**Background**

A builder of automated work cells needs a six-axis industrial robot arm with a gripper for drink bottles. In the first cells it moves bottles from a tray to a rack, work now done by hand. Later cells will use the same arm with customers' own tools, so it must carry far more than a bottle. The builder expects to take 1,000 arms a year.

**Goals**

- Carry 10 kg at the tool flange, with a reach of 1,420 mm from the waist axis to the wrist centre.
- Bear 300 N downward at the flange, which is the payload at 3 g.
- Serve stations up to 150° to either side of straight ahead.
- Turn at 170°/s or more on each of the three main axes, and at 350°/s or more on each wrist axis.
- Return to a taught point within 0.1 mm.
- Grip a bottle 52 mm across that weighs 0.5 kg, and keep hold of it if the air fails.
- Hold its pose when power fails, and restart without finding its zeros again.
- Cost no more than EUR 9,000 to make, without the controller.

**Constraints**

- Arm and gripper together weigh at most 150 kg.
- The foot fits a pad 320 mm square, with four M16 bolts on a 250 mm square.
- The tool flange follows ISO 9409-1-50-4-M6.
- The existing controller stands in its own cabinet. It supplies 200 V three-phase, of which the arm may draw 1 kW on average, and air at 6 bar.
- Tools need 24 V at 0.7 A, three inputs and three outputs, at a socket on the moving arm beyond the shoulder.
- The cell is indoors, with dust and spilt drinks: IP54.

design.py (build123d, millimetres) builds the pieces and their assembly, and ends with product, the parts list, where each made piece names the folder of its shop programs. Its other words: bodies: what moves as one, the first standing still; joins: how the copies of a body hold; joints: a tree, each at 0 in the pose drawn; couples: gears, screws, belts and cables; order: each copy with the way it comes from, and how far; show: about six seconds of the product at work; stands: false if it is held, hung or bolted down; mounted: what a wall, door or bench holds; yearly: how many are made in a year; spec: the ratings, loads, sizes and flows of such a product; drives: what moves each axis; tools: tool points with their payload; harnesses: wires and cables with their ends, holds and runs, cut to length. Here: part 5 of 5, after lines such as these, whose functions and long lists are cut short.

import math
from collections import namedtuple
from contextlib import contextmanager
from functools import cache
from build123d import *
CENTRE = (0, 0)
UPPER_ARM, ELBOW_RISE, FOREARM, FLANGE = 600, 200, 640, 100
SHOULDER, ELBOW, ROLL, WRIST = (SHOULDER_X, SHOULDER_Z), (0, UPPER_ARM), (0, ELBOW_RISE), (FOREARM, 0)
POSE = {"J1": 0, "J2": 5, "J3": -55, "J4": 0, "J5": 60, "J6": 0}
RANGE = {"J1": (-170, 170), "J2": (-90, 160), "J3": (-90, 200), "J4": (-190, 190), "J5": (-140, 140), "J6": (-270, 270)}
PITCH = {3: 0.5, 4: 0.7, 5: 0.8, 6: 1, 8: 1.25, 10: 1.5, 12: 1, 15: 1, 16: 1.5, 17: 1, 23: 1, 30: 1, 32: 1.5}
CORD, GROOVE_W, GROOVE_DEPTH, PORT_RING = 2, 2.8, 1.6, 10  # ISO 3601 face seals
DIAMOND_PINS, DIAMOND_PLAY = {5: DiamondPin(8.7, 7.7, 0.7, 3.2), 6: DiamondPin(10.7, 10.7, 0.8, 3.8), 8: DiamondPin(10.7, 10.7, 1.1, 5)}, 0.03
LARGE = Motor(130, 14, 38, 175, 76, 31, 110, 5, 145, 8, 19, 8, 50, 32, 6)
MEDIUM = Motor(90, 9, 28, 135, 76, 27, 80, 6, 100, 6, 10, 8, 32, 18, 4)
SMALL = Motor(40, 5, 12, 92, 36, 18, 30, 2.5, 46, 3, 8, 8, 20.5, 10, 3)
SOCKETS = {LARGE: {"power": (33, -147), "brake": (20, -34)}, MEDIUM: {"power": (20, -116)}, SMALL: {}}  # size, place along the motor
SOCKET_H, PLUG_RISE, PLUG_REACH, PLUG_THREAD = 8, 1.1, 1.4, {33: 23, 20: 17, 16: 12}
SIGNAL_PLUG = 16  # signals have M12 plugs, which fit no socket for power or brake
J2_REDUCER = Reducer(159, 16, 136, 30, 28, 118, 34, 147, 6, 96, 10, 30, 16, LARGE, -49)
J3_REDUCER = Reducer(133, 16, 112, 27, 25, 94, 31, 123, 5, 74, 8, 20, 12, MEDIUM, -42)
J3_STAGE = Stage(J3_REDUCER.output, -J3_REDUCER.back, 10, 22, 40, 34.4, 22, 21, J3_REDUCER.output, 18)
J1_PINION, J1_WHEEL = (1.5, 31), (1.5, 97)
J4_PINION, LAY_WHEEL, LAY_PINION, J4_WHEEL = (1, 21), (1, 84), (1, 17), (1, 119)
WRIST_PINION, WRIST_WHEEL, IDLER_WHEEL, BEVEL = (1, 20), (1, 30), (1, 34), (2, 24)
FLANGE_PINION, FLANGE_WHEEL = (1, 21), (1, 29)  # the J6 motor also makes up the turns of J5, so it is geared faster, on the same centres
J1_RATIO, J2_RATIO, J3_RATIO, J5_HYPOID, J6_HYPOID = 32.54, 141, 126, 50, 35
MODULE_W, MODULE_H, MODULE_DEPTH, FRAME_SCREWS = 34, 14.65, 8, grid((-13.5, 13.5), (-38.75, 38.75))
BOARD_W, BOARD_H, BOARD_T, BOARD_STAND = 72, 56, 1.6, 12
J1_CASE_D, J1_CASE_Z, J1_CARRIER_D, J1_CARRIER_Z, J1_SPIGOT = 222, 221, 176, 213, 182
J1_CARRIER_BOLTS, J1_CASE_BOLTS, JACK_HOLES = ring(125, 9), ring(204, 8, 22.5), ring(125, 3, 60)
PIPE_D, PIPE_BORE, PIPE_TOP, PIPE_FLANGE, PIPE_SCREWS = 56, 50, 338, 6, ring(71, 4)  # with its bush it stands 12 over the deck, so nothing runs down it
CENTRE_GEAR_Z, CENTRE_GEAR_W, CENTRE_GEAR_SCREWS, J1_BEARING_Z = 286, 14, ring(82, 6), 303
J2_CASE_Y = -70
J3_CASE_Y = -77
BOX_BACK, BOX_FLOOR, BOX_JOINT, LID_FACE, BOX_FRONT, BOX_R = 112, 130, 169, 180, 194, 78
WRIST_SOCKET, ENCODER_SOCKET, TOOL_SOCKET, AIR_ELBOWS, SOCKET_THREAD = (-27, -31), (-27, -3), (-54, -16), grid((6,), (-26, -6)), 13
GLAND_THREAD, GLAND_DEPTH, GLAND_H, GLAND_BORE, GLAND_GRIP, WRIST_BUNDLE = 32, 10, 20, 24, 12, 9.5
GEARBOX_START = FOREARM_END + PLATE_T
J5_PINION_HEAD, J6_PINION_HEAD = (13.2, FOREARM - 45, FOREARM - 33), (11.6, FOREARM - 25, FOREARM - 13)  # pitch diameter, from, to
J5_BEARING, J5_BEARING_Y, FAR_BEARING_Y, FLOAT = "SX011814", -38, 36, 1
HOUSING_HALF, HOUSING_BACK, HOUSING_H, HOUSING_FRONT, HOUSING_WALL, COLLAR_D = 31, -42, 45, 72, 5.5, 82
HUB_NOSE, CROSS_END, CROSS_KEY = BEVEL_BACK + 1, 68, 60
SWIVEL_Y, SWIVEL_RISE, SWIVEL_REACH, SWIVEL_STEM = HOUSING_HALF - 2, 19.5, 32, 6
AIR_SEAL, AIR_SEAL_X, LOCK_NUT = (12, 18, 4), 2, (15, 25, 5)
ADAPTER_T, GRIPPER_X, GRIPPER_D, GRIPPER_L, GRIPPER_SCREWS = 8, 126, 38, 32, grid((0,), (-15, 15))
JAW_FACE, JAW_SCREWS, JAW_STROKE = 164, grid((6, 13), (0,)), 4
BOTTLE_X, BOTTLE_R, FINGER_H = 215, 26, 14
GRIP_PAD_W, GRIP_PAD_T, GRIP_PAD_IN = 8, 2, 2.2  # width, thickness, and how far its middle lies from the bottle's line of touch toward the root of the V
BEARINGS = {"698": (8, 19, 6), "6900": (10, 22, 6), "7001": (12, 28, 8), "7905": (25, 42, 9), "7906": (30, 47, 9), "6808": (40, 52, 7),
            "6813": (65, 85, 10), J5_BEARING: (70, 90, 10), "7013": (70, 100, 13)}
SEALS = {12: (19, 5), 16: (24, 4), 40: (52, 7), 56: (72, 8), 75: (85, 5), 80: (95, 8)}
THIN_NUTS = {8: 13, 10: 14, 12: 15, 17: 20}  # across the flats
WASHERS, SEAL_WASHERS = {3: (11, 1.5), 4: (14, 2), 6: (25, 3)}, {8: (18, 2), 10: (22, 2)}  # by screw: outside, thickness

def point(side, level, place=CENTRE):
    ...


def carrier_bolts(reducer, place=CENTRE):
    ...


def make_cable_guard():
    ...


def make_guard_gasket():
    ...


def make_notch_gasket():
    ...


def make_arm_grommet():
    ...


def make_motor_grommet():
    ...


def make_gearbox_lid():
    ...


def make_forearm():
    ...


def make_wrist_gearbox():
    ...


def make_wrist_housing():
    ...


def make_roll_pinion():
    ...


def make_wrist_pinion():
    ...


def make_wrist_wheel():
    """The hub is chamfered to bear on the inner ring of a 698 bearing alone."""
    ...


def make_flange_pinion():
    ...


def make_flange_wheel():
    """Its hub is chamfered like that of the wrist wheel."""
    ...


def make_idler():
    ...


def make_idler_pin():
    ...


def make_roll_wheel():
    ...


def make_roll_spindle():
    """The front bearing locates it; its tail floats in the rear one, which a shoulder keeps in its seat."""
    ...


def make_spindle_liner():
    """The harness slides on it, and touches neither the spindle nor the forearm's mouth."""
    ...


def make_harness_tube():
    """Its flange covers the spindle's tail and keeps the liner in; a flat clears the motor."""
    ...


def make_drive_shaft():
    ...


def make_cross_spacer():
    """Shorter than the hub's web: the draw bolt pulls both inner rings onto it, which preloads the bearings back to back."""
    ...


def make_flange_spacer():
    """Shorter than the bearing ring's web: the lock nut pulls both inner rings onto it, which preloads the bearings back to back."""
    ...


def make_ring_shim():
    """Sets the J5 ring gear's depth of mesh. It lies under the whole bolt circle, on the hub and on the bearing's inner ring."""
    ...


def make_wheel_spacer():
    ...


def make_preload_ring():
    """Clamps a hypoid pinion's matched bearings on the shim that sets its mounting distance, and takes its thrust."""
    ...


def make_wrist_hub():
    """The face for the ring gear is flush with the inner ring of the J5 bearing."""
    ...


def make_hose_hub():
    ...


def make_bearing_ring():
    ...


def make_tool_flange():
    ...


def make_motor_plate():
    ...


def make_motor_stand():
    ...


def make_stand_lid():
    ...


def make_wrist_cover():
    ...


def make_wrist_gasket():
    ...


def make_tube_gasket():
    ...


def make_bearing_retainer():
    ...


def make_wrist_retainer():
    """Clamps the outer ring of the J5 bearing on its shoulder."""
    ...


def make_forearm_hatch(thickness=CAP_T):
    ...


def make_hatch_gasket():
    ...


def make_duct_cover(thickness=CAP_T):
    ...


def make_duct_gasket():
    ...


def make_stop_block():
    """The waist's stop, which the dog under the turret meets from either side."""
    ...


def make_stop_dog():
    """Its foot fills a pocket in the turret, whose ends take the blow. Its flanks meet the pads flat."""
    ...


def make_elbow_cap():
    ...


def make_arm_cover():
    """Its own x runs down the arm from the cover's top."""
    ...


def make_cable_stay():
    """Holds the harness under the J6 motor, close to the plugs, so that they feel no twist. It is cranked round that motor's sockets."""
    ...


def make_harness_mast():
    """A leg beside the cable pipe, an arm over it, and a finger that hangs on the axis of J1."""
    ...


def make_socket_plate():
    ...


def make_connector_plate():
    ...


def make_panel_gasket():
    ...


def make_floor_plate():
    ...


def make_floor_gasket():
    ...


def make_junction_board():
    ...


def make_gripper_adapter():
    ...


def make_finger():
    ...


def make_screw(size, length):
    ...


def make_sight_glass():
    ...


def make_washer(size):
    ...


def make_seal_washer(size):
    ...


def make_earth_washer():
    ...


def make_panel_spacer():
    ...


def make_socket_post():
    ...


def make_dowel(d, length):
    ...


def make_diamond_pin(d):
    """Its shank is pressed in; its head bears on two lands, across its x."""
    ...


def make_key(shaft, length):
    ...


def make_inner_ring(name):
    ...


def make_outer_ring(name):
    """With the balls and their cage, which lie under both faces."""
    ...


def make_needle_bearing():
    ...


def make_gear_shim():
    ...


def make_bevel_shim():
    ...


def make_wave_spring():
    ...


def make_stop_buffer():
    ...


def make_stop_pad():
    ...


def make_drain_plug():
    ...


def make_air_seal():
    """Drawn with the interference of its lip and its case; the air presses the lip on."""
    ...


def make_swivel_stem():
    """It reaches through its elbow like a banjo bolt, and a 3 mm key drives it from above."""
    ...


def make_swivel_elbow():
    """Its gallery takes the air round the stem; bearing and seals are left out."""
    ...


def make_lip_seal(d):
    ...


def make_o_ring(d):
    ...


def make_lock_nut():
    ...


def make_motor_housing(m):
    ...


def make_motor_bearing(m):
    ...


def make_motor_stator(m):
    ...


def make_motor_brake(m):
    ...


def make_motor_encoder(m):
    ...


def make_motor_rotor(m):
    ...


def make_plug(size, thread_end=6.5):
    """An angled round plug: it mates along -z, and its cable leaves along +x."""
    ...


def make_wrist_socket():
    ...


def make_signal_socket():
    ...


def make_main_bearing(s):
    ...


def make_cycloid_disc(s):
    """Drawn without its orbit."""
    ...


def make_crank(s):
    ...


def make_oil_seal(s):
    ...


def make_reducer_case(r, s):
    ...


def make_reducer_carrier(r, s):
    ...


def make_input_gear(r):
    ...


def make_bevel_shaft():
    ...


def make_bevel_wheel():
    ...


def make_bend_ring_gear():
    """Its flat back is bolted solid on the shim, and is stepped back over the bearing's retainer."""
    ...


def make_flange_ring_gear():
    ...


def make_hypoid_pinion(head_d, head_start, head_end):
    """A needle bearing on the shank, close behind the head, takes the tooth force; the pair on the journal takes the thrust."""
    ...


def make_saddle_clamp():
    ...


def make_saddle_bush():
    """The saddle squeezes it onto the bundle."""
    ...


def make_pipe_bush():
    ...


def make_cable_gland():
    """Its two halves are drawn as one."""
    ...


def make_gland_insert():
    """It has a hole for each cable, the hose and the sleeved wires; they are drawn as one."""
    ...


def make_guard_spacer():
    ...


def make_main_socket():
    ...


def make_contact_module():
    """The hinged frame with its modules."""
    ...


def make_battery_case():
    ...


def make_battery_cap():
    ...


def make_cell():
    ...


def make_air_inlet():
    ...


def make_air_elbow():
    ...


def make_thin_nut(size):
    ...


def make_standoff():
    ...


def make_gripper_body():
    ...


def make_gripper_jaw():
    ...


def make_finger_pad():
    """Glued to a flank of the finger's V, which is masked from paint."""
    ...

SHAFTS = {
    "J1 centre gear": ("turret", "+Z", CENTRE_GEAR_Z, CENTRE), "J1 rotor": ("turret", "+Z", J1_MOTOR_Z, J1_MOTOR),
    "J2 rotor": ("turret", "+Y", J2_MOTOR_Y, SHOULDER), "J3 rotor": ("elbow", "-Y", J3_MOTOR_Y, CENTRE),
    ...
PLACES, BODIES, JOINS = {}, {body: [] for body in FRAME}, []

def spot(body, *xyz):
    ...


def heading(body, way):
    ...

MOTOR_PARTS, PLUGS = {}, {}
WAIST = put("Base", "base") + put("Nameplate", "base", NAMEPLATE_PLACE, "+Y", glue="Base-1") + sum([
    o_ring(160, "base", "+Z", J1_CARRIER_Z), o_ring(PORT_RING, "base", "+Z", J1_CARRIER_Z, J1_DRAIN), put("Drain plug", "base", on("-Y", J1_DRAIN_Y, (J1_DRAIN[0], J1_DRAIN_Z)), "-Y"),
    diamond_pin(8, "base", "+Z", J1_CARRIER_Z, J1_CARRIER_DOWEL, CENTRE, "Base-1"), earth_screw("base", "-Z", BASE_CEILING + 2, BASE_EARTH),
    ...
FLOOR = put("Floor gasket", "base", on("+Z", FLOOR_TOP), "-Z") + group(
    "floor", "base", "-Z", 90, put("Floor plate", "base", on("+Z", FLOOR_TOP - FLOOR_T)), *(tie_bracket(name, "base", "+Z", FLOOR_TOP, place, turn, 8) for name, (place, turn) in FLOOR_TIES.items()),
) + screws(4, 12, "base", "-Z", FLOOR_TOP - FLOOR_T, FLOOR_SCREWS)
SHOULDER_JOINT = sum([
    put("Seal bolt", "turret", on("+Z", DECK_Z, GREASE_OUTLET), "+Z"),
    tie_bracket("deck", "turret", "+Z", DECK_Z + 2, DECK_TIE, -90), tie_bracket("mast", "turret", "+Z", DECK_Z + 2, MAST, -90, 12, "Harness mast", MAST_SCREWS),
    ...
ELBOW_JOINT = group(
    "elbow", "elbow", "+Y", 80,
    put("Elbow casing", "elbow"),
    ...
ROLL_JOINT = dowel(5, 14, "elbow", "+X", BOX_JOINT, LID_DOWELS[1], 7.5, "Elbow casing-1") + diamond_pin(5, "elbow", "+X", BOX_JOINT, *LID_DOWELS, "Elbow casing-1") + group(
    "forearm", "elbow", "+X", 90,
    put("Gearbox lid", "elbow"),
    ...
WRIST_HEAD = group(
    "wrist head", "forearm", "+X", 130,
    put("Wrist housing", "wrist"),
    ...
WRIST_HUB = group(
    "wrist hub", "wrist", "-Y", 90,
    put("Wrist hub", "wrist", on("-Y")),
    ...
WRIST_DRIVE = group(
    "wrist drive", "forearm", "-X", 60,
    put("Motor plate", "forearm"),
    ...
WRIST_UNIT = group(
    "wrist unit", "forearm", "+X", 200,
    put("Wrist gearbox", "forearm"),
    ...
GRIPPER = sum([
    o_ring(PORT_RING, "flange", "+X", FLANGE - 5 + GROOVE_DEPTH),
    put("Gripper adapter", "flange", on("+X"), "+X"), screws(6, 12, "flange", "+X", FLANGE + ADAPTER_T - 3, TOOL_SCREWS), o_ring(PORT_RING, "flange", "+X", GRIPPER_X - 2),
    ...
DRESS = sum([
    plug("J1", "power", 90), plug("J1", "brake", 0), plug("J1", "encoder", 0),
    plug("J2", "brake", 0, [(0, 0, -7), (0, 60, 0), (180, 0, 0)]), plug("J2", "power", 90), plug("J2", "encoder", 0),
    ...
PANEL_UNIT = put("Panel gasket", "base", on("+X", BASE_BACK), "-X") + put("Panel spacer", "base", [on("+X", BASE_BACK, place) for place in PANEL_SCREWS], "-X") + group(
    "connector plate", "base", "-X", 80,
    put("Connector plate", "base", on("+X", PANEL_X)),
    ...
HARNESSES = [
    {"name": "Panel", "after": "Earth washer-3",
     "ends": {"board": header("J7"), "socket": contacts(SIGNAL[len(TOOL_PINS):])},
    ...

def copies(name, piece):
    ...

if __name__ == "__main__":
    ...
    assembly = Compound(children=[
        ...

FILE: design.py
        PLACES["J3 reducer case"][0] * make_reducer_case(J3_REDUCER, J3_STAGE),  # J3 reducer case-1
        PLACES["J3 reducer carrier"][0] * make_reducer_carrier(J3_REDUCER, J3_STAGE),  # J3 reducer carrier-1
        PLACES["J3 input gear"][0] * make_input_gear(J3_REDUCER),  # J3 input gear-1
        PLACES["J3 oil seal"][0] * make_oil_seal(J3_STAGE),  # J3 oil seal-1
        *copies("J3 crank", make_crank(J3_STAGE)),  # J3 crank
        *copies("J3 main bearing", make_main_bearing(J3_STAGE)),  # J3 main bearing
        *copies("J3 cycloid disc", make_cycloid_disc(J3_STAGE)),  # J3 cycloid disc
        PLACES["O-ring 108"][0] * make_o_ring(108),  # O-ring 108-1
        *copies("Screw M5x20", make_screw(5, 20)),  # Screw M5x20
        *copies("Screw M5x25", make_screw(5, 25)),  # Screw M5x25
        *copies("O-ring 80", make_o_ring(80)),  # O-ring 80
        *copies("Elbow motor housing", make_motor_housing(MEDIUM)),  # Elbow motor housing
        *copies("Elbow motor stator", make_motor_stator(MEDIUM)),  # Elbow motor stator
        *copies("Elbow motor brake", make_motor_brake(MEDIUM)),  # Elbow motor brake
        *copies("Elbow motor encoder", make_motor_encoder(MEDIUM)),  # Elbow motor encoder
        *copies("Elbow motor rotor", make_motor_rotor(MEDIUM)),  # Elbow motor rotor
        *copies("Elbow motor bearing", make_motor_bearing(MEDIUM)),  # Elbow motor bearing
        *copies("Key 3x18", make_key(10, 18)),  # Key 3x18
        *copies("Screw M6x20", make_screw(6, 20)),  # Screw M6x20
        PLACES["Screw M4x50"][0] * make_screw(4, 50),  # Screw M4x50-1
        PLACES["Roll pinion"][0] * make_roll_pinion(),  # Roll pinion-1
        PLACES["Washer M4"][0] * make_washer(4),  # Washer M4-1
        *copies("Screw M4x12", make_screw(4, 12)),  # Screw M4x12
        *copies("Sight glass", make_sight_glass()),  # Sight glass
        *copies("Seal washer M8", make_seal_washer(8)),  # Seal washer M8
        PLACES["Elbow cap"][0] * make_elbow_cap(),  # Elbow cap-1
        *copies("Dowel 5x14", make_dowel(5, 14)),  # Dowel 5x14
        *copies("Diamond pin 5", make_diamond_pin(5)),  # Diamond pin 5
        PLACES["Gearbox lid"][0] * make_gearbox_lid(),  # Gearbox lid-1
        PLACES["Lip seal 80"][0] * make_lip_seal(80),  # Lip seal 80-1
        PLACES["Bearing 7013 outer"][0] * make_outer_ring("7013"),  # Bearing 7013 outer-1
        PLACES["Bearing 7013 inner"][0] * make_inner_ring("7013"),  # Bearing 7013 inner-1
        PLACES["Bearing retainer"][0] * make_bearing_retainer(),  # Bearing retainer-1
        *copies("Screw M4x10", make_screw(4, 10)),  # Screw M4x10
        PLACES["Roll spindle"][0] * make_roll_spindle(),  # Roll spindle-1
        PLACES["Roll wheel"][0] * make_roll_wheel(),  # Roll wheel-1
        PLACES["Forearm"][0] * make_forearm(),  # Forearm-1
        PLACES["O-ring 40"][0] * make_o_ring(40),  # O-ring 40-1
        *copies("O-ring 68", make_o_ring(68)),  # O-ring 68
        PLACES["Wrist housing"][0] * make_wrist_housing(),  # Wrist housing-1
        PLACES["Lip seal 12"][0] * make_lip_seal(12),  # Lip seal 12-1
        PLACES["Bearing ring"][0] * make_bearing_ring(),  # Bearing ring-1
        PLACES["Tool flange"][0] * make_tool_flange(),  # Tool flange-1
        PLACES["Key 6x16"][0] * make_key(20, 16),  # Key 6x16-1
        PLACES["Bevel wheel"][0] * make_bevel_wheel(),  # Bevel wheel-1
        PLACES["Lock nut"][0] * make_lock_nut(),  # Lock nut-1
        *copies("Screw M4x20", make_screw(4, 20)),  # Screw M4x20
        PLACES["Wrist hub"][0] * make_wrist_hub(),  # Wrist hub-1
        PLACES["Bevel shaft"][0] * make_bevel_shaft(),  # Bevel shaft-1
        PLACES["Key 6x14"][0] * make_key(20, 14),  # Key 6x14-1
        PLACES["J6 hypoid ring"][0] * make_flange_ring_gear(),  # J6 hypoid ring-1
        PLACES["J5 hypoid ring"][0] * make_bend_ring_gear(),  # J5 hypoid ring-1
        *copies("Screw M4x30", make_screw(4, 30)),  # Screw M4x30
        PLACES["Motor plate"][0] * make_motor_plate(),  # Motor plate-1
        PLACES["Idler pin"][0] * make_idler_pin(),  # Idler pin-1
        *copies("Washer M3", make_washer(3)),  # Washer M3
        *copies("Screw M3x8", make_screw(3, 8)),  # Screw M3x8
        PLACES["Idler"][0] * make_idler(),  # Idler-1
        *copies("Bearing 698 outer", make_outer_ring("698")),  # Bearing 698 outer
        *copies("Bearing 698 inner", make_inner_ring("698")),  # Bearing 698 inner
        *copies("Wrist motor housing", make_motor_housing(SMALL)),  # Wrist motor housing
        *copies("Wrist motor stator", make_motor_stator(SMALL)),  # Wrist motor stator
        *copies("Wrist motor brake", make_motor_brake(SMALL)),  # Wrist motor brake
        *copies("Wrist motor encoder", make_motor_encoder(SMALL)),  # Wrist motor encoder
        *copies("Wrist motor rotor", make_motor_rotor(SMALL)),  # Wrist motor rotor
        *copies("Wrist motor bearing", make_motor_bearing(SMALL)),  # Wrist motor bearing
        *copies("Key 2x10", make_key(8, 10)),  # Key 2x10
        *copies("Wrist pinion", make_wrist_pinion()),  # Wrist pinion
        *copies("Screw M3x12", make_screw(3, 12)),  # Screw M3x12
        PLACES["Motor stand"][0] * make_motor_stand(),  # Motor stand-1
        PLACES["Drive shaft"][0] * make_drive_shaft(),  # Drive shaft-1
        *copies("Wrist wheel", make_wrist_wheel()),  # Wrist wheel
        *copies("Flange pinion", make_flange_pinion()),  # Flange pinion
        *copies("Flange wheel", make_flange_wheel()),  # Flange wheel
        PLACES["Stand lid"][0] * make_stand_lid(),  # Stand lid-1
        *copies("Screw M3x20", make_screw(3, 20)),  # Screw M3x20
        PLACES["Cable stay"][0] * make_cable_stay(),  # Cable stay-1
        *copies("Screw M5x10", make_screw(5, 10)),  # Screw M5x10
        PLACES["Wrist gearbox"][0] * make_wrist_gearbox(),  # Wrist gearbox-1
        PLACES["Lip seal 75"][0] * make_lip_seal(75),  # Lip seal 75-1
        PLACES["Hose hub"][0] * make_hose_hub(),  # Hose hub-1
        *copies("Screw M3x16", make_screw(3, 16)),  # Screw M3x16
        PLACES["J5 hypoid pinion"][0] * make_hypoid_pinion(*J5_PINION_HEAD),  # J5 hypoid pinion-1
        *copies("Bearing 7001 outer", make_outer_ring("7001")),  # Bearing 7001 outer
        *copies("Bearing 7001 inner", make_inner_ring("7001")),  # Bearing 7001 inner
        *copies("Wheel spacer", make_wheel_spacer()),  # Wheel spacer
        *copies("Preload ring", make_preload_ring()),  # Preload ring
        *copies("Thin nut M8", make_thin_nut(8)),  # Thin nut M8
        PLACES["J6 hypoid pinion"][0] * make_hypoid_pinion(*J6_PINION_HEAD),  # J6 hypoid pinion-1
        *copies("Dowel 5x20", make_dowel(5, 20)),  # Dowel 5x20
        PLACES["Wrist gasket"][0] * make_wrist_gasket(),  # Wrist gasket-1
        PLACES["Wrist cover"][0] * make_wrist_cover(),  # Wrist cover-1
        *copies("Screw M5x40", make_screw(5, 40)),  # Screw M5x40
        PLACES["Dowel 6x12"][0] * make_dowel(6, 12),  # Dowel 6x12-1
        PLACES["Gripper adapter"][0] * make_gripper_adapter(),  # Gripper adapter-1
        *copies("Screw M6x12", make_screw(6, 12)),  # Screw M6x12
        PLACES["Gripper body"][0] * make_gripper_body(),  # Gripper body-1
        *copies("Gripper jaw", make_gripper_jaw()),  # Gripper jaw
        *copies("Screw M3x30", make_screw(3, 30)),  # Screw M3x30
        *copies("Finger", make_finger()),  # Finger
        *copies("Finger pad", make_finger_pad()),  # Finger pad
        *copies("Screw M3x10", make_screw(3, 10)),  # Screw M3x10
        *copies("Power plug", make_plug(33)),  # Power plug
        *copies("Small plug", make_plug(20)),  # Small plug
        *copies("Socket post", make_socket_post()),  # Socket post
        PLACES["Socket plate"][0] * make_socket_plate(),  # Socket plate-1
        *copies("Air elbow", make_air_elbow()),  # Air elbow
        *copies("Thin nut M10", make_thin_nut(10)),  # Thin nut M10
        *copies("Wrist socket", make_wrist_socket()),  # Wrist socket
        *copies("Thin nut M17", make_thin_nut(17)),  # Thin nut M17
        *copies("Screw M8x50", make_screw(8, 50)),  # Screw M8x50
        *copies("Saddle clamp", make_saddle_clamp()),  # Saddle clamp
        PLACES["Cable guard"][0] * make_cable_guard(),  # Cable guard-1
        PLACES["Arm cover"][0] * make_arm_cover(),  # Arm cover-1
        PLACES["Hatch gasket"][0] * make_hatch_gasket(),  # Hatch gasket-1
        PLACES["Forearm hatch"][0] * make_forearm_hatch(),  # Forearm hatch-1
        *copies("Screw M4x8", make_screw(4, 8)),  # Screw M4x8
        PLACES["Duct gasket"][0] * make_duct_gasket(),  # Duct gasket-1
        PLACES["Duct cover"][0] * make_duct_cover(),  # Duct cover-1
        PLACES["Panel gasket"][0] * make_panel_gasket(),  # Panel gasket-1
        *copies("Panel spacer", make_panel_spacer()),  # Panel spacer
        PLACES["Connector plate"][0] * make_connector_plate(),  # Connector plate-1
        PLACES["Main socket"][0] * make_main_socket(),  # Main socket-1
        *copies("Contact module", make_contact_module()),  # Contact module
        PLACES["Battery case"][0] * make_battery_case(),  # Battery case-1
        *copies("Air inlet", make_air_inlet()),  # Air inlet
        *copies("Standoff", make_standoff()),  # Standoff
        PLACES["Junction board"][0] * make_junction_board(),  # Junction board-1
        PLACES["Screw M4x6"][0] * make_screw(4, 6),  # Screw M4x6-1
        *copies("Screw M8x16", make_screw(8, 16)),  # Screw M8x16
        *copies("Cell", make_cell()),  # Cell
        PLACES["Battery cap"][0] * make_battery_cap(),  # Battery cap-1
        *copies("O-ring 10", make_o_ring(PORT_RING)),  # O-ring 10

        *copies("Drain plug", make_drain_plug()),  # Drain plug
        *copies("Stop block", make_stop_block()),  # Stop block
        *copies("Stop buffer", make_stop_buffer()),  # Stop buffer
        *copies("Wave spring", make_wave_spring()),  # Wave spring
        *copies("J1 sun bearing outer", make_outer_ring("6813")),  # J1 sun bearing outer
        *copies("J1 sun bearing inner", make_inner_ring("6813")),  # J1 sun bearing inner
        *copies("Needle bearing", make_needle_bearing()),  # Needle bearing
        *copies("Lip seal 16", make_lip_seal(16)),  # Lip seal 16
        *copies("Cross spacer", make_cross_spacer()),  # Cross spacer
        *copies("Flange spacer", make_flange_spacer()),  # Flange spacer
        *copies("Gear shim", make_gear_shim()),  # Gear shim
        *copies("Ring shim", make_ring_shim()),  # Ring shim
        *copies("Air seal", make_air_seal()),  # Air seal
        *copies("Swivel stem", make_swivel_stem()),  # Swivel stem
        *copies("Swivel elbow", make_swivel_elbow()),  # Swivel elbow
        *copies("Encoder plug", make_plug(SIGNAL_PLUG)),  # Encoder plug
        *copies("Encoder socket", make_signal_socket()),  # Encoder socket
        *copies("Tool socket", make_signal_socket()),  # Tool socket
        *copies("Thin nut M12", make_thin_nut(12)),  # Thin nut M12
        *copies("Saddle bush", make_saddle_bush()),  # Saddle bush
        *copies("Earth washer", make_earth_washer()),  # Earth washer
        *copies("Diamond pin 6", make_diamond_pin(6)),  # Diamond pin 6
        *copies("Diamond pin 8", make_diamond_pin(8)),  # Diamond pin 8
        *copies("Screw M6x60", make_screw(6, 60)),  # Screw M6x60
        *copies("Screw M8x35", make_screw(8, 35)),  # Screw M8x35
        *copies("Screw M10x30", make_screw(10, 30)),  # Screw M10x30
        *copies("Bearing 7905 outer", make_outer_ring("7905")),  # Bearing 7905 outer
        *copies("Bearing 7905 inner", make_inner_ring("7905")),  # Bearing 7905 inner
        *copies("Bearing 7906 outer", make_outer_ring("7906")),  # Bearing 7906 outer
        *copies("Bearing 7906 inner", make_inner_ring("7906")),  # Bearing 7906 inner
        *copies("Bearing SX011814 outer", make_outer_ring(J5_BEARING)),  # Bearing SX011814 outer
        *copies("Bearing SX011814 inner", make_inner_ring(J5_BEARING)),  # Bearing SX011814 inner
        *copies("Dowel 4x30", make_dowel(4, 30)),  # Dowel 4x30
        *copies("Bevel shim", make_bevel_shim()),  # Bevel shim
        *copies("Wrist retainer", make_wrist_retainer()),  # Wrist retainer
        *copies("Stop dog", make_stop_dog()),  # Stop dog
        *copies("Stop pad", make_stop_pad()),  # Stop pad
        *copies("Floor plate", make_floor_plate()),  # Floor plate
        *copies("Floor gasket", make_floor_gasket()),  # Floor gasket
        *copies("Pipe bush", make_pipe_bush()),  # Pipe bush
        *copies("Harness mast", make_harness_mast()),  # Harness mast
        *copies("Guard gasket", make_guard_gasket()),  # Guard gasket
        *copies("Guard spacer", make_guard_spacer()),  # Guard spacer
        *copies("Arm grommet", make_arm_grommet()),  # Arm grommet
        *copies("Motor grommet", make_motor_grommet()),  # Motor grommet
        *copies("Spindle liner", make_spindle_liner()),  # Spindle liner
        *copies("Tube gasket", make_tube_gasket()),  # Tube gasket
        *copies("Harness tube", make_harness_tube()),  # Harness tube
        *copies("Cable gland", make_cable_gland()),  # Cable gland
        *copies("Gland insert", make_gland_insert()),  # Gland insert
        *copies("Screw M5x8", make_screw(5, 8)),  # Screw M5x8
        *copies("Screw M8x20", make_screw(8, 20)),  # Screw M8x20
        *copies("Notch gasket", make_notch_gasket()),  # Notch gasket
    ])


# ---------------------------------------------------------------- product
YELLOW, GREY, BLACK, RED = "#dcd832 paint", "#3b3c3e paint", "black paint", "#b8282a plastic"
ALLOY, IRON, BAR, GEAR_STEEL, SHAFT_STEEL, SHEET = "aluminium A356", "ductile iron", "aluminium 6061-T6", "case-hardening steel 16MnCr5", "alloy steel 42CrMo4", "steel DC01"
MADE = {
    (IRON, GREY): ["Base"],
    (ALLOY, YELLOW): ["Turret", "Upper arm", "Elbow casing", "Gearbox lid", "Forearm", "Wrist gearbox", "Wrist housing"],
    (GEAR_STEEL, "steel"): ["Centre gear", "Waist pinion", "Roll pinion", "Layshaft", "Lay wheel", "Roll wheel", "Wrist pinion", "Wrist wheel", "Flange pinion", "Flange wheel", "Idler"],
    (SHAFT_STEEL, "steel"): ["Roll spindle", "Drive shaft", "Idler pin", "Wrist hub", "Hose hub"],
    (SHAFT_STEEL, "blackened steel"): ["Tool flange", "Stop collar", "Stop dog"],
    ("aluminium 7075-T6", BLACK): ["Bearing ring"],
    ("steel C45", "steel"): ["Cross spacer", "Flange spacer", "Wheel spacer", "Preload ring"],
    ("steel C45", "blackened steel"): ["Cable pipe"],
    ("structural steel S355", "blackened steel"): ["Stop block"],
    ("acetal (POM)", "white plastic"): ["Spindle liner"],
    (BAR, BLACK): ["Harness tube"],
    (BAR, YELLOW): ["Motor plate", "Wrist cover"],
    (BAR, "aluminium"): ["Motor stand", "Stand lid"],
    (BAR, "#55575a paint"): ["Gripper adapter", "Finger"],
    ("aluminium 5052-H32", YELLOW): ["Arm cover", "Shoulder cap", "Elbow cap", "Forearm hatch", "Duct cover"],
    (SHEET, GREY): ["Connector plate", "Floor plate"],
    ("structural steel S355", "zinc steel"): ["Tie bracket", "Harness mast", "Cable stay", "Bearing retainer", "Wrist retainer"],
    ("structural steel S355", YELLOW): ["Socket plate"],
    ("aluminium 5052-H32", "aluminium"): ["Nameplate"],
    ("ABS", "#dcd832 plastic"): ["Cable guard"],
    ("spring steel", "steel"): ["Ring shim"],
    ("card", "card"): ["Wrist gasket", "Hatch gasket", "Duct gasket", "Floor gasket", "Tube gasket"],  # oil-proof fibre jointing
    ("foam", "black rubber"): ["Panel gasket", "Guard gasket", "Notch gasket", "Arm grommet", "Motor grommet"],  # closed-cell NBR
    ("FR4", "green"): ["Junction board"],
}


def bought(name, finish, grams=None, material="steel", threads=()):
    return {"bought": name, "finish": finish, "material": material} | ({"grams": grams} if grams else {}) | ({"threads": list(threads)} if threads else {})


def threaded(size, places, start, end, male=False):
    return [{"male": male, "d": size, "pitch": PITCH[size], "from": [*place, start], "to": [*place, end]} for place in places]


def socket_thread(size, across, z):
    start = -across / 2 - SOCKET_H
    return {"male": True, "d": PLUG_THREAD[size], "pitch": 1, "from": [start, 0, z], "to": [start - 6, 0, z]}


def motor_pieces(name, m, rating, grams):
    unit = f"AC servo motor 200 V {rating}, {m.square} mm flange, with 90 V spring brake and absolute encoder"
    sockets = [socket_thread(size, m.square, z) for size, z in SOCKETS[m].values()]
    signal = [socket_thread(SIGNAL_PLUG, m.cap, 11 - m.length - m.cap_length)] if sockets else []
    return {f"{name} housing": bought(unit, BLACK, round(0.22 * grams), "aluminium", sockets), f"{name} stator": bought(unit, "copper", round(0.36 * grams)),
            f"{name} bearing": bought(unit, "steel"), f"{name} brake": bought(unit, "steel", round(0.18 * grams)), f"{name} encoder": bought(unit, RED, round(0.04 * grams), "PBT-GF30", signal),
            f"{name} rotor": bought(unit, "steel", round(0.18 * grams), threads=threaded(m.draw, [CENTRE], m.shaft_end, m.shaft_end - 3 * m.draw))}


def reducer_pieces(axis, unit, carrier_threads):
    return {f"{axis} reducer case": bought(unit, "blackened steel"), f"{axis} reducer carrier": bought(unit, "steel", threads=carrier_threads),
            f"{axis} oil seal": bought(unit, "black rubber", material="rubber NBR"), **{f"{axis} {name}": bought(unit, "steel") for name in ("main bearing", "cycloid disc", "crank")}}


def carrier_threads(r):
    return threaded(r.screw, carrier_bolts(r), r.face, r.face - 2 * r.screw)


def bearing_name(name):
    d, outer, width = BEARINGS[name]
    kind = {"7001": "greased, matched 25 degree angular contact ball bearing", "7013": "crossed roller bearing CRB", "6808": "sealed ball bearing",
            J5_BEARING: "preloaded crossed roller bearing", **dict.fromkeys(("7905", "7906"), "25 degree angular contact ball bearing")}.get(name, "ball bearing")
    return f"BEARING {name}" if name in ("698", "6900") else f"{kind} {name}, {d} x {outer} x {width}"


J1_UNIT = "hollow two-stage cycloidal reducer RV-50C, 32.54:1, with main bearings and oil seal"
J2_UNIT, J3_UNIT = (f"two-stage cycloidal reducer RV-{size}N, {ratio}:1, with main bearings and oil seal" for size, ratio in ((42, J2_RATIO), (25, J3_RATIO)))
J5_UNIT, J6_UNIT = (f"lapped hypoid reducer set {ratio}:1, {hand} hand" for ratio, hand in ((J5_HYPOID, "right"), (J6_HYPOID, "left")))
MITRE_UNIT = "hardened and lapped mitre gear pair, module 2, 24 teeth, 0.02 backlash"
SWIVEL_UNIT = "rotary push-in banjo elbow with ball bearing and 3 mm hexagon socket, M5, for 3 mm hose, 10 bar, 500 rpm"
GLAND_UNIT = "split cable gland M32 x 1.5 for cables with plugs, with slit insert and strain relief, IP54"
GRIPPER_UNIT = "single-acting pneumatic cylinder with two parallel gripper jaws, 24 mm bore, shut by a 190 N spring, opened by 6 bar"
PIECES = {name: {"folder": name.lower().replace(" ", "_"), "material": material, "finish": finish} for (material, finish), names in MADE.items() for name in names} | {
    **motor_pieces("Large motor", LARGE, "2.5 kW 8 N m 11 A 5000 rpm", 9600), **motor_pieces("Elbow motor", MEDIUM, "750 W 2.4 N m 4 A 5000 rpm", 3400),
    **motor_pieces("Wrist motor", SMALL, "150 W 0.48 N m 1.6 A 6000 rpm", 800),
    **reducer_pieces("J1", J1_UNIT, threaded(10, J1_CARRIER_BOLTS, J1_CARRIER_Z, J1_CARRIER_Z + 20) + threaded(5, PIPE_SCREWS, J1_CARRIER_Z, J1_CARRIER_Z + 12)),
    **reducer_pieces("J2", J2_UNIT, carrier_threads(J2_REDUCER)), **reducer_pieces("J3", J3_UNIT, carrier_threads(J3_REDUCER)),
    "J1 reducer sun": bought(J1_UNIT, "steel", 450, threads=threaded(5, CENTRE_GEAR_SCREWS, CENTRE_GEAR_Z, CENTRE_GEAR_Z - 10)),
    "J2 input gear": bought(J2_UNIT, "steel", 190), "J3 input gear": bought(J3_UNIT, "steel", 110),
    "J1 sun bearing outer": bought(J1_UNIT, "steel"), "J1 sun bearing inner": bought(J1_UNIT, "steel"),
    "Bevel shaft": bought(MITRE_UNIT, "steel", threads=threaded(6, [CENTRE], CROSS_END - 0.5, CROSS_END - 15.5)), "Bevel wheel": bought(MITRE_UNIT, "steel"),
    "J5 hypoid ring": bought(J5_UNIT, "steel"), "J6 hypoid ring": bought(J6_UNIT, "steel"),
    **{f"{axis} hypoid pinion": bought(unit, "steel", threads=threaded(8, [CENTRE], GEARBOX_START + 1, GEARBOX_START + 6.5, True)) for axis, unit in (("J5", J5_UNIT), ("J6", J6_UNIT))},
    **{f"Bearing {name} {part}": bought(bearing_name(name), "steel") for name in BEARINGS for part in ("outer", "inner")},
    **{f"Lip seal {d}": bought(f"radial shaft seal {d} x {outer} x {width} NBR", "black rubber", material="rubber NBR") for d, (outer, width) in SEALS.items()},
    **{f"Washer M{size}": bought(f"shaft end washer for M{size}, {outer} x {thick}", "zinc steel") for size, (outer, thick) in WASHERS.items()},
    **{f"Seal washer M{size}": bought(f"bonded seal washer for M{size}, {outer} x {thick}", "zinc steel") for size, (outer, thick) in SEAL_WASHERS.items()},
    **{f"Thin nut M{size}": bought(f"thin nut M{size}, {across} across flats", "zinc steel", threads=threaded(size, [CENTRE], 0, 4)) for size, across in THIN_NUTS.items()},
    **{name: {"bought": "ISO4762 " + name.split()[1], "finish": "blackened steel"} for name in PLACES if name.startswith("Screw")},
    **{name: {"bought": "ISO2338 " + name.split()[1]} for name in PLACES if name.startswith("Dowel")},
    **{name: {"bought": f"ORING {name.split()[1]}x{CORD}", "material": "rubber NBR"} for name in PLACES if name.startswith("O-ring")},
    **{name: bought("parallel key DIN 6885 A " + name.split()[1], "steel") for name in PLACES if name.startswith("Key")},
    **{f"Diamond pin {d}": bought(f"hardened diamond locating pin, shank {d} p6 x {p.shank:g}, head {d - DIAMOND_PLAY:g} x {p.head:g}", "steel") for d, p in DIAMOND_PINS.items()},
    "Lock nut": bought("self-locking bearing nut, size KM2, M15 x 1", "steel", threads=threaded(LOCK_NUT[0], [CENTRE], 0, LOCK_NUT[2])),
    "Needle bearing": bought("needle roller bearing NK 16/16, 16 x 24 x 16", "steel", 22),
    "Gear shim": bought("shim ring DIN 988, 20 x 28, graded", "steel"), "Bevel shim": bought("shim ring DIN 988, 25 x 35, graded", "steel"),
    "Wave spring": bought("wave spring washer for an 85 mm bearing, 3 high when free, 250 N", "steel", 8),
    "Stop buffer": bought("polyurethane buffer bush 22 x 32 x 15, 90 Shore A", "black rubber", material="rubber"),
    "Stop pad": bought("self-adhesive polyurethane buffer pad 20 x 20 x 3, 90 Shore A", "black rubber", material="rubber"),
    "Pipe bush": bought("flanged polymer plain bush 45 x 50 x 30", "#3b3c3e plastic", material="PA6"),
    "Cable gland": bought(GLAND_UNIT, "black plastic", material="PC", threads=threaded(GLAND_THREAD, [CENTRE], 0, -GLAND_DEPTH, True)),
    "Gland insert": bought(GLAND_UNIT, "black rubber", material="rubber NBR"),
    "Saddle bush": bought("slit rubber cable bush for a 40 mm clamp", "black rubber", material="rubber NBR"),
    "Drain plug": {"bought": "ISO4026 M8x8", "finish": "blackened steel"},
    "Air seal": bought("steel-cased radial shaft seal for 10 bar, 12 x 18 x 4 FKM, greased", "black rubber", material="rubber FKM"),
    "Swivel stem": bought(SWIVEL_UNIT, "brass", material="brass", threads=threaded(5, [CENTRE], 0, -4, True)), "Swivel elbow": bought(SWIVEL_UNIT, "black plastic", material="PBT-GF30"),
    "Panel spacer": {"bought": "ISO7089 M8"}, "Guard spacer": {"bought": "ISO7089 M5"}, "Earth washer": bought("toothed contact washer for M4", "zinc steel"),
    "Socket post": bought("spacer sleeve 8.4 x 16 x 36", "aluminium", material="aluminium"),
    "Seal bolt": bought("low-head seal bolt M8 x 10, its thread coated with sealant", "blackened steel", threads=threaded(8, [CENTRE], 0, -10, True)),
    "Sight glass": bought("oil sight glass M16 x 1.5 with sealing ring", "clear", 4, "PA12", threaded(16, [CENTRE], 0, -8, True)),
    "Saddle clamp": bought("two-hole saddle clamp DIN 1597, 40 mm", "zinc steel"),
    "Power plug": bought("angled motor plug M23, 6 pins, 28 A", "black plastic", 120, "zinc", threaded(23, [CENTRE], 0, 6.5)),
    "Small plug": bought("angled plug M17, 6 pins, 14 A", "black plastic", 35, "zinc", threaded(17, [CENTRE], 0, 6.5)),
    "Wrist socket": bought("angled bulkhead socket M17, 12 pins, 250 V 3.6 A", "black plastic", 40, "zinc", threaded(17, [CENTRE], 0, -SOCKET_THREAD, True)),
    "Encoder plug": bought("angled screened plug M12, 8 pins, IP67", "black plastic", 22, "zinc", threaded(12, [CENTRE], 0, 6.5)),
    **{name: bought(f"angled bulkhead socket M12, {pins} pins, IP67", "black plastic", 24, "zinc", threaded(12, [CENTRE], 0, -SOCKET_THREAD, True)) for name, pins in (("Encoder socket", 17), ("Tool socket", 8))},
    "Main socket": bought("heavy-duty bulkhead housing, size 16 B, with two levers and flange seal", "#8d9094 paint", 260, "aluminium", threaded(3, FRAME_SCREWS, 22, 12)),
    "Contact module": bought("hinged module frame 16 B with two earth terminals and crimp modules: 20 x 16 A 500 V, 17 x 10 A 160 V, 25 x 4 A 50 V", "#b9b6a8 plastic", 130, "PC"),
    "Battery case": bought("sealed panel battery holder for four C cells, 6 V, with a brass insert for its cap", "black plastic", 70, "ABS", threaded(4, [CENTRE], 10, 0)),
    "Battery cap": bought("cap of the battery holder", "black plastic", 20, "ABS"),
    "Cell": bought("alkaline cell C (LR14) 1.5 V", "#b87333 paint", 68),
    "Air inlet": bought("bulkhead push-in fitting M10 for 3 mm hose", "brass", material="brass", threads=threaded(10, [CENTRE], 0, -14, True)),
    "Air elbow": bought("bulkhead push-in elbow M10 for 3 mm hose", "brass", material="brass", threads=threaded(10, [CENTRE], 0, -14, True)),
    "Standoff": bought("hexagon spacer M3 x 12, tapped through", "brass", material="brass", threads=threaded(3, [CENTRE], 0, BOARD_STAND)),
    "Gripper body": bought(GRIPPER_UNIT, "#55575a paint", 110, "aluminium"),
    "Gripper jaw": bought(GRIPPER_UNIT, "steel", 18, threads=threaded(3, JAW_SCREWS, JAW_FACE - GRIPPER_X, JAW_FACE - GRIPPER_X - 7)),
    "Finger pad": bought(f"NBR rubber pad {GRIP_PAD_W} x {FINGER_H} x {GRIP_PAD_T}, 60 Shore A", "black rubber", material="rubber NBR"),
}


def hinge(name, link, moves, side, level, place):
    joint = {"name": name, "type": "hinge", "on": link, "moves": moves, "at": spot(link, *point(side, level, place)), "axis": heading(link, side)}
    return joint | ({"range": [end - POSE[name] for end in RANGE[name]]} if name in RANGE else {})


def gear_in(body, name):
    return [each for each in BODIES[body] if each.startswith(name + "-")]


def spur(follows, drive, gear, driver, between):
    return {"follows": follows, "drive": drive, "ratio": -driver[1] / gear[1], "between": between}


def unit(follows, drive, ratio, *between):
    return {"follows": follows, "drive": drive, "ratio": ratio, "between": between, "unit": True}


def drive(axis, rated, peak, speed, **more):
    return {"joint": axis, "by": [MOTOR_PARTS[axis]["housing"], MOTOR_PARTS[axis]["rotor"]], "rated": rated, "peak": peak, "speed": speed, "brake": True, **more}


def move(seconds, **angles):
    return {"move": {name: value - POSE.get(name, 0) for name, value in angles.items()}, "seconds": seconds}


product = {
    "name": "Six-axis industrial robot arm, 10 kg, 1420 mm",
    "yearly": 1000,
    "pieces": PIECES,
    "bodies": BODIES,
    "joins": JOINS,
    "joints": [
        hinge("J1", "base", "turret", "+Z", 250, CENTRE), hinge("J2", "turret", "upper arm", "+Y", J2_CASE_Y, SHOULDER), hinge("J3", "upper arm", "elbow", "-Y", J3_CASE_Y, ELBOW),
        hinge("J4", "elbow", "forearm", "+X", BOX_JOINT, ROLL), hinge("J5", "forearm", "wrist", "-Y", 0, WRIST), hinge("J6", "wrist", "flange", "+X", HOUSING_FRONT, CENTRE),
        *(hinge(name, link, name, *line) for name, (link, *line) in SHAFTS.items()),
        *({"name": name, "type": "slide", "on": "flange", "moves": jaw, "at": spot(jaw, JAW_FACE - 10, 9, 0), "axis": heading(jaw, "+Y"), "range": [-1, JAW_STROKE]}
          for name, jaw in (("grip", "left jaw"), ("grip right", "right jaw"))),
    ],
    "couples": [
        unit("J1 centre gear", "J1", -J1_RATIO, "J1 reducer sun-1", "J1 reducer carrier-1"),
        spur("J1 rotor", "J1 centre gear", J1_PINION, J1_WHEEL, ["Waist pinion-1", "Centre gear-1"]),
        unit("J2 rotor", "J2", J2_RATIO, "J2 input gear-1", "J2 reducer carrier-1"),
        unit("J3 rotor", "J3", -J3_RATIO, "J3 input gear-1", "J3 reducer carrier-1"),
        spur("J4 layshaft", "J4", LAY_PINION, J4_WHEEL, ["Layshaft-1", "Roll wheel-1"]),
        spur("J4 rotor", "J4 layshaft", J4_PINION, LAY_WHEEL, ["Roll pinion-1", "Lay wheel-1"]),
        unit("J5 pinion", "J5", J5_HYPOID, "J5 hypoid pinion-1", "J5 hypoid ring-1"),
        spur("J5 rotor", "J5 pinion", WRIST_PINION, WRIST_WHEEL, gear_in("J5 rotor", "Wrist pinion") + gear_in("J5 pinion", "Wrist wheel")),
        spur("J6 cross shaft", "J6", BEVEL, BEVEL, ["Bevel shaft-1", "Bevel wheel-1"]),
        unit("J6 pinion", "J6 cross shaft", J6_HYPOID, "J6 hypoid pinion-1", "J6 hypoid ring-1"),  # it also turns 35 times with each turn of J5
        spur("J6 idler", "J6 pinion", IDLER_WHEEL, WRIST_WHEEL, ["Idler-1", *gear_in("J6 pinion", "Wrist wheel")]),
        spur("J6 drive shaft", "J6 idler", WRIST_WHEEL, IDLER_WHEEL, [gear_in("J6 drive shaft", "Wrist wheel")[0], "Idler-1"]),
        spur("J6 rotor", "J6 drive shaft", FLANGE_PINION, FLANGE_WHEEL, gear_in("J6 rotor", "Flange pinion") + gear_in("J6 drive shaft", "Flange wheel")),
    ],
    # J1 and J2 are rated as their reducers; J3 to J6 by their motors, ratios (126, 28, 75, 48.3) and losses.
    # At full stretch with 10 kg, J2 holds 404 N m and J3 152, which leaves 625 and 460 of their peaks for speeding up.
    # The controller holds the peaks of J1 to J3 to their reducers' limits, and those of J4 and J6 to what their teeth bear.
    # It takes 0.4 s to bring J1 to full speed, and as long to stop it, which spares the castings.
    "drives": [
        drive("J1", 490, 1225, 210), drive("J2", 412, 1029, 190), drive("J3", 240, 612, 210),
        drive("J4", 60, 90, 400), drive("J5", 26, 70, 400), drive("J6", 14.7, 32, 600, **{"with": "J5"}),
        *({"joint": name, "by": ["Gripper body-1", f"Gripper jaw-{k}"], "rated": 40, "peak": 40, "speed": 60} for k, name in ((1, "grip"), (2, "grip right"))),
    ],
    "tools": [{"on": "Tool flange-1", "at": spot("flange", FLANGE, 0, 0), "payload_kg": 10}],
    "harnesses": HARNESSES,
    "order": WAIST + FLOOR + SHOULDER_JOINT + ELBOW_JOINT + ROLL_JOINT + WRIST_UNIT + GRIPPER + DRESS + PANEL_UNIT,
    "show": [
        move(1.3, J1=-100, J2=35, J3=-12, J5=47, **{"grip": JAW_STROKE, "grip right": JAW_STROKE}),
        move(0.3, **{"grip": 0, "grip right": 0}),
        move(1.2, J1=-45, J2=-20, J3=10, J5=-30),
        move(1.4, J1=40, J2=10, J3=35, J4=110, J5=-70, J6=180),
        move(1.4, J1=0, J2=22, J3=-25, J4=0, J5=47, J6=0),
        move(0.3, **{"grip": JAW_STROKE, "grip right": JAW_STROKE}),
        move(0.7, **POSE, **{"grip": 0, "grip right": 0}),
    ],
    "stands": False,
    "mounted": ["Base-1"],
    "spec": {
        "grams": 130400,  # 130 kg and the gripper
        "volts": 200, "watts": 1000,
        "ip": 54,  # motors, outside plugs and gear rooms are sealed; floor plate and guard close the base, tube and gland the forearm
        "mates": [["Tool flange-1", "PCD 50"], ["Base-1", "holes 250"]],
        "flows": [{"of": "air", "bar": 6, "in": spot("forearm", FOREARM - SWIVEL_REACH + 2, SWIVEL_Y + SWIVEL_RISE, 0), "out": spot("flange", GRIPPER_X - 3, 0, 0), "bore": 1.5}],
        "loads": [{"on": "Tool flange-1", "newtons": 300, "way": [0, 0, -1], "at": spot("flange", FLANGE, 0, 0)}],  # the payload at 3 g
    },
}
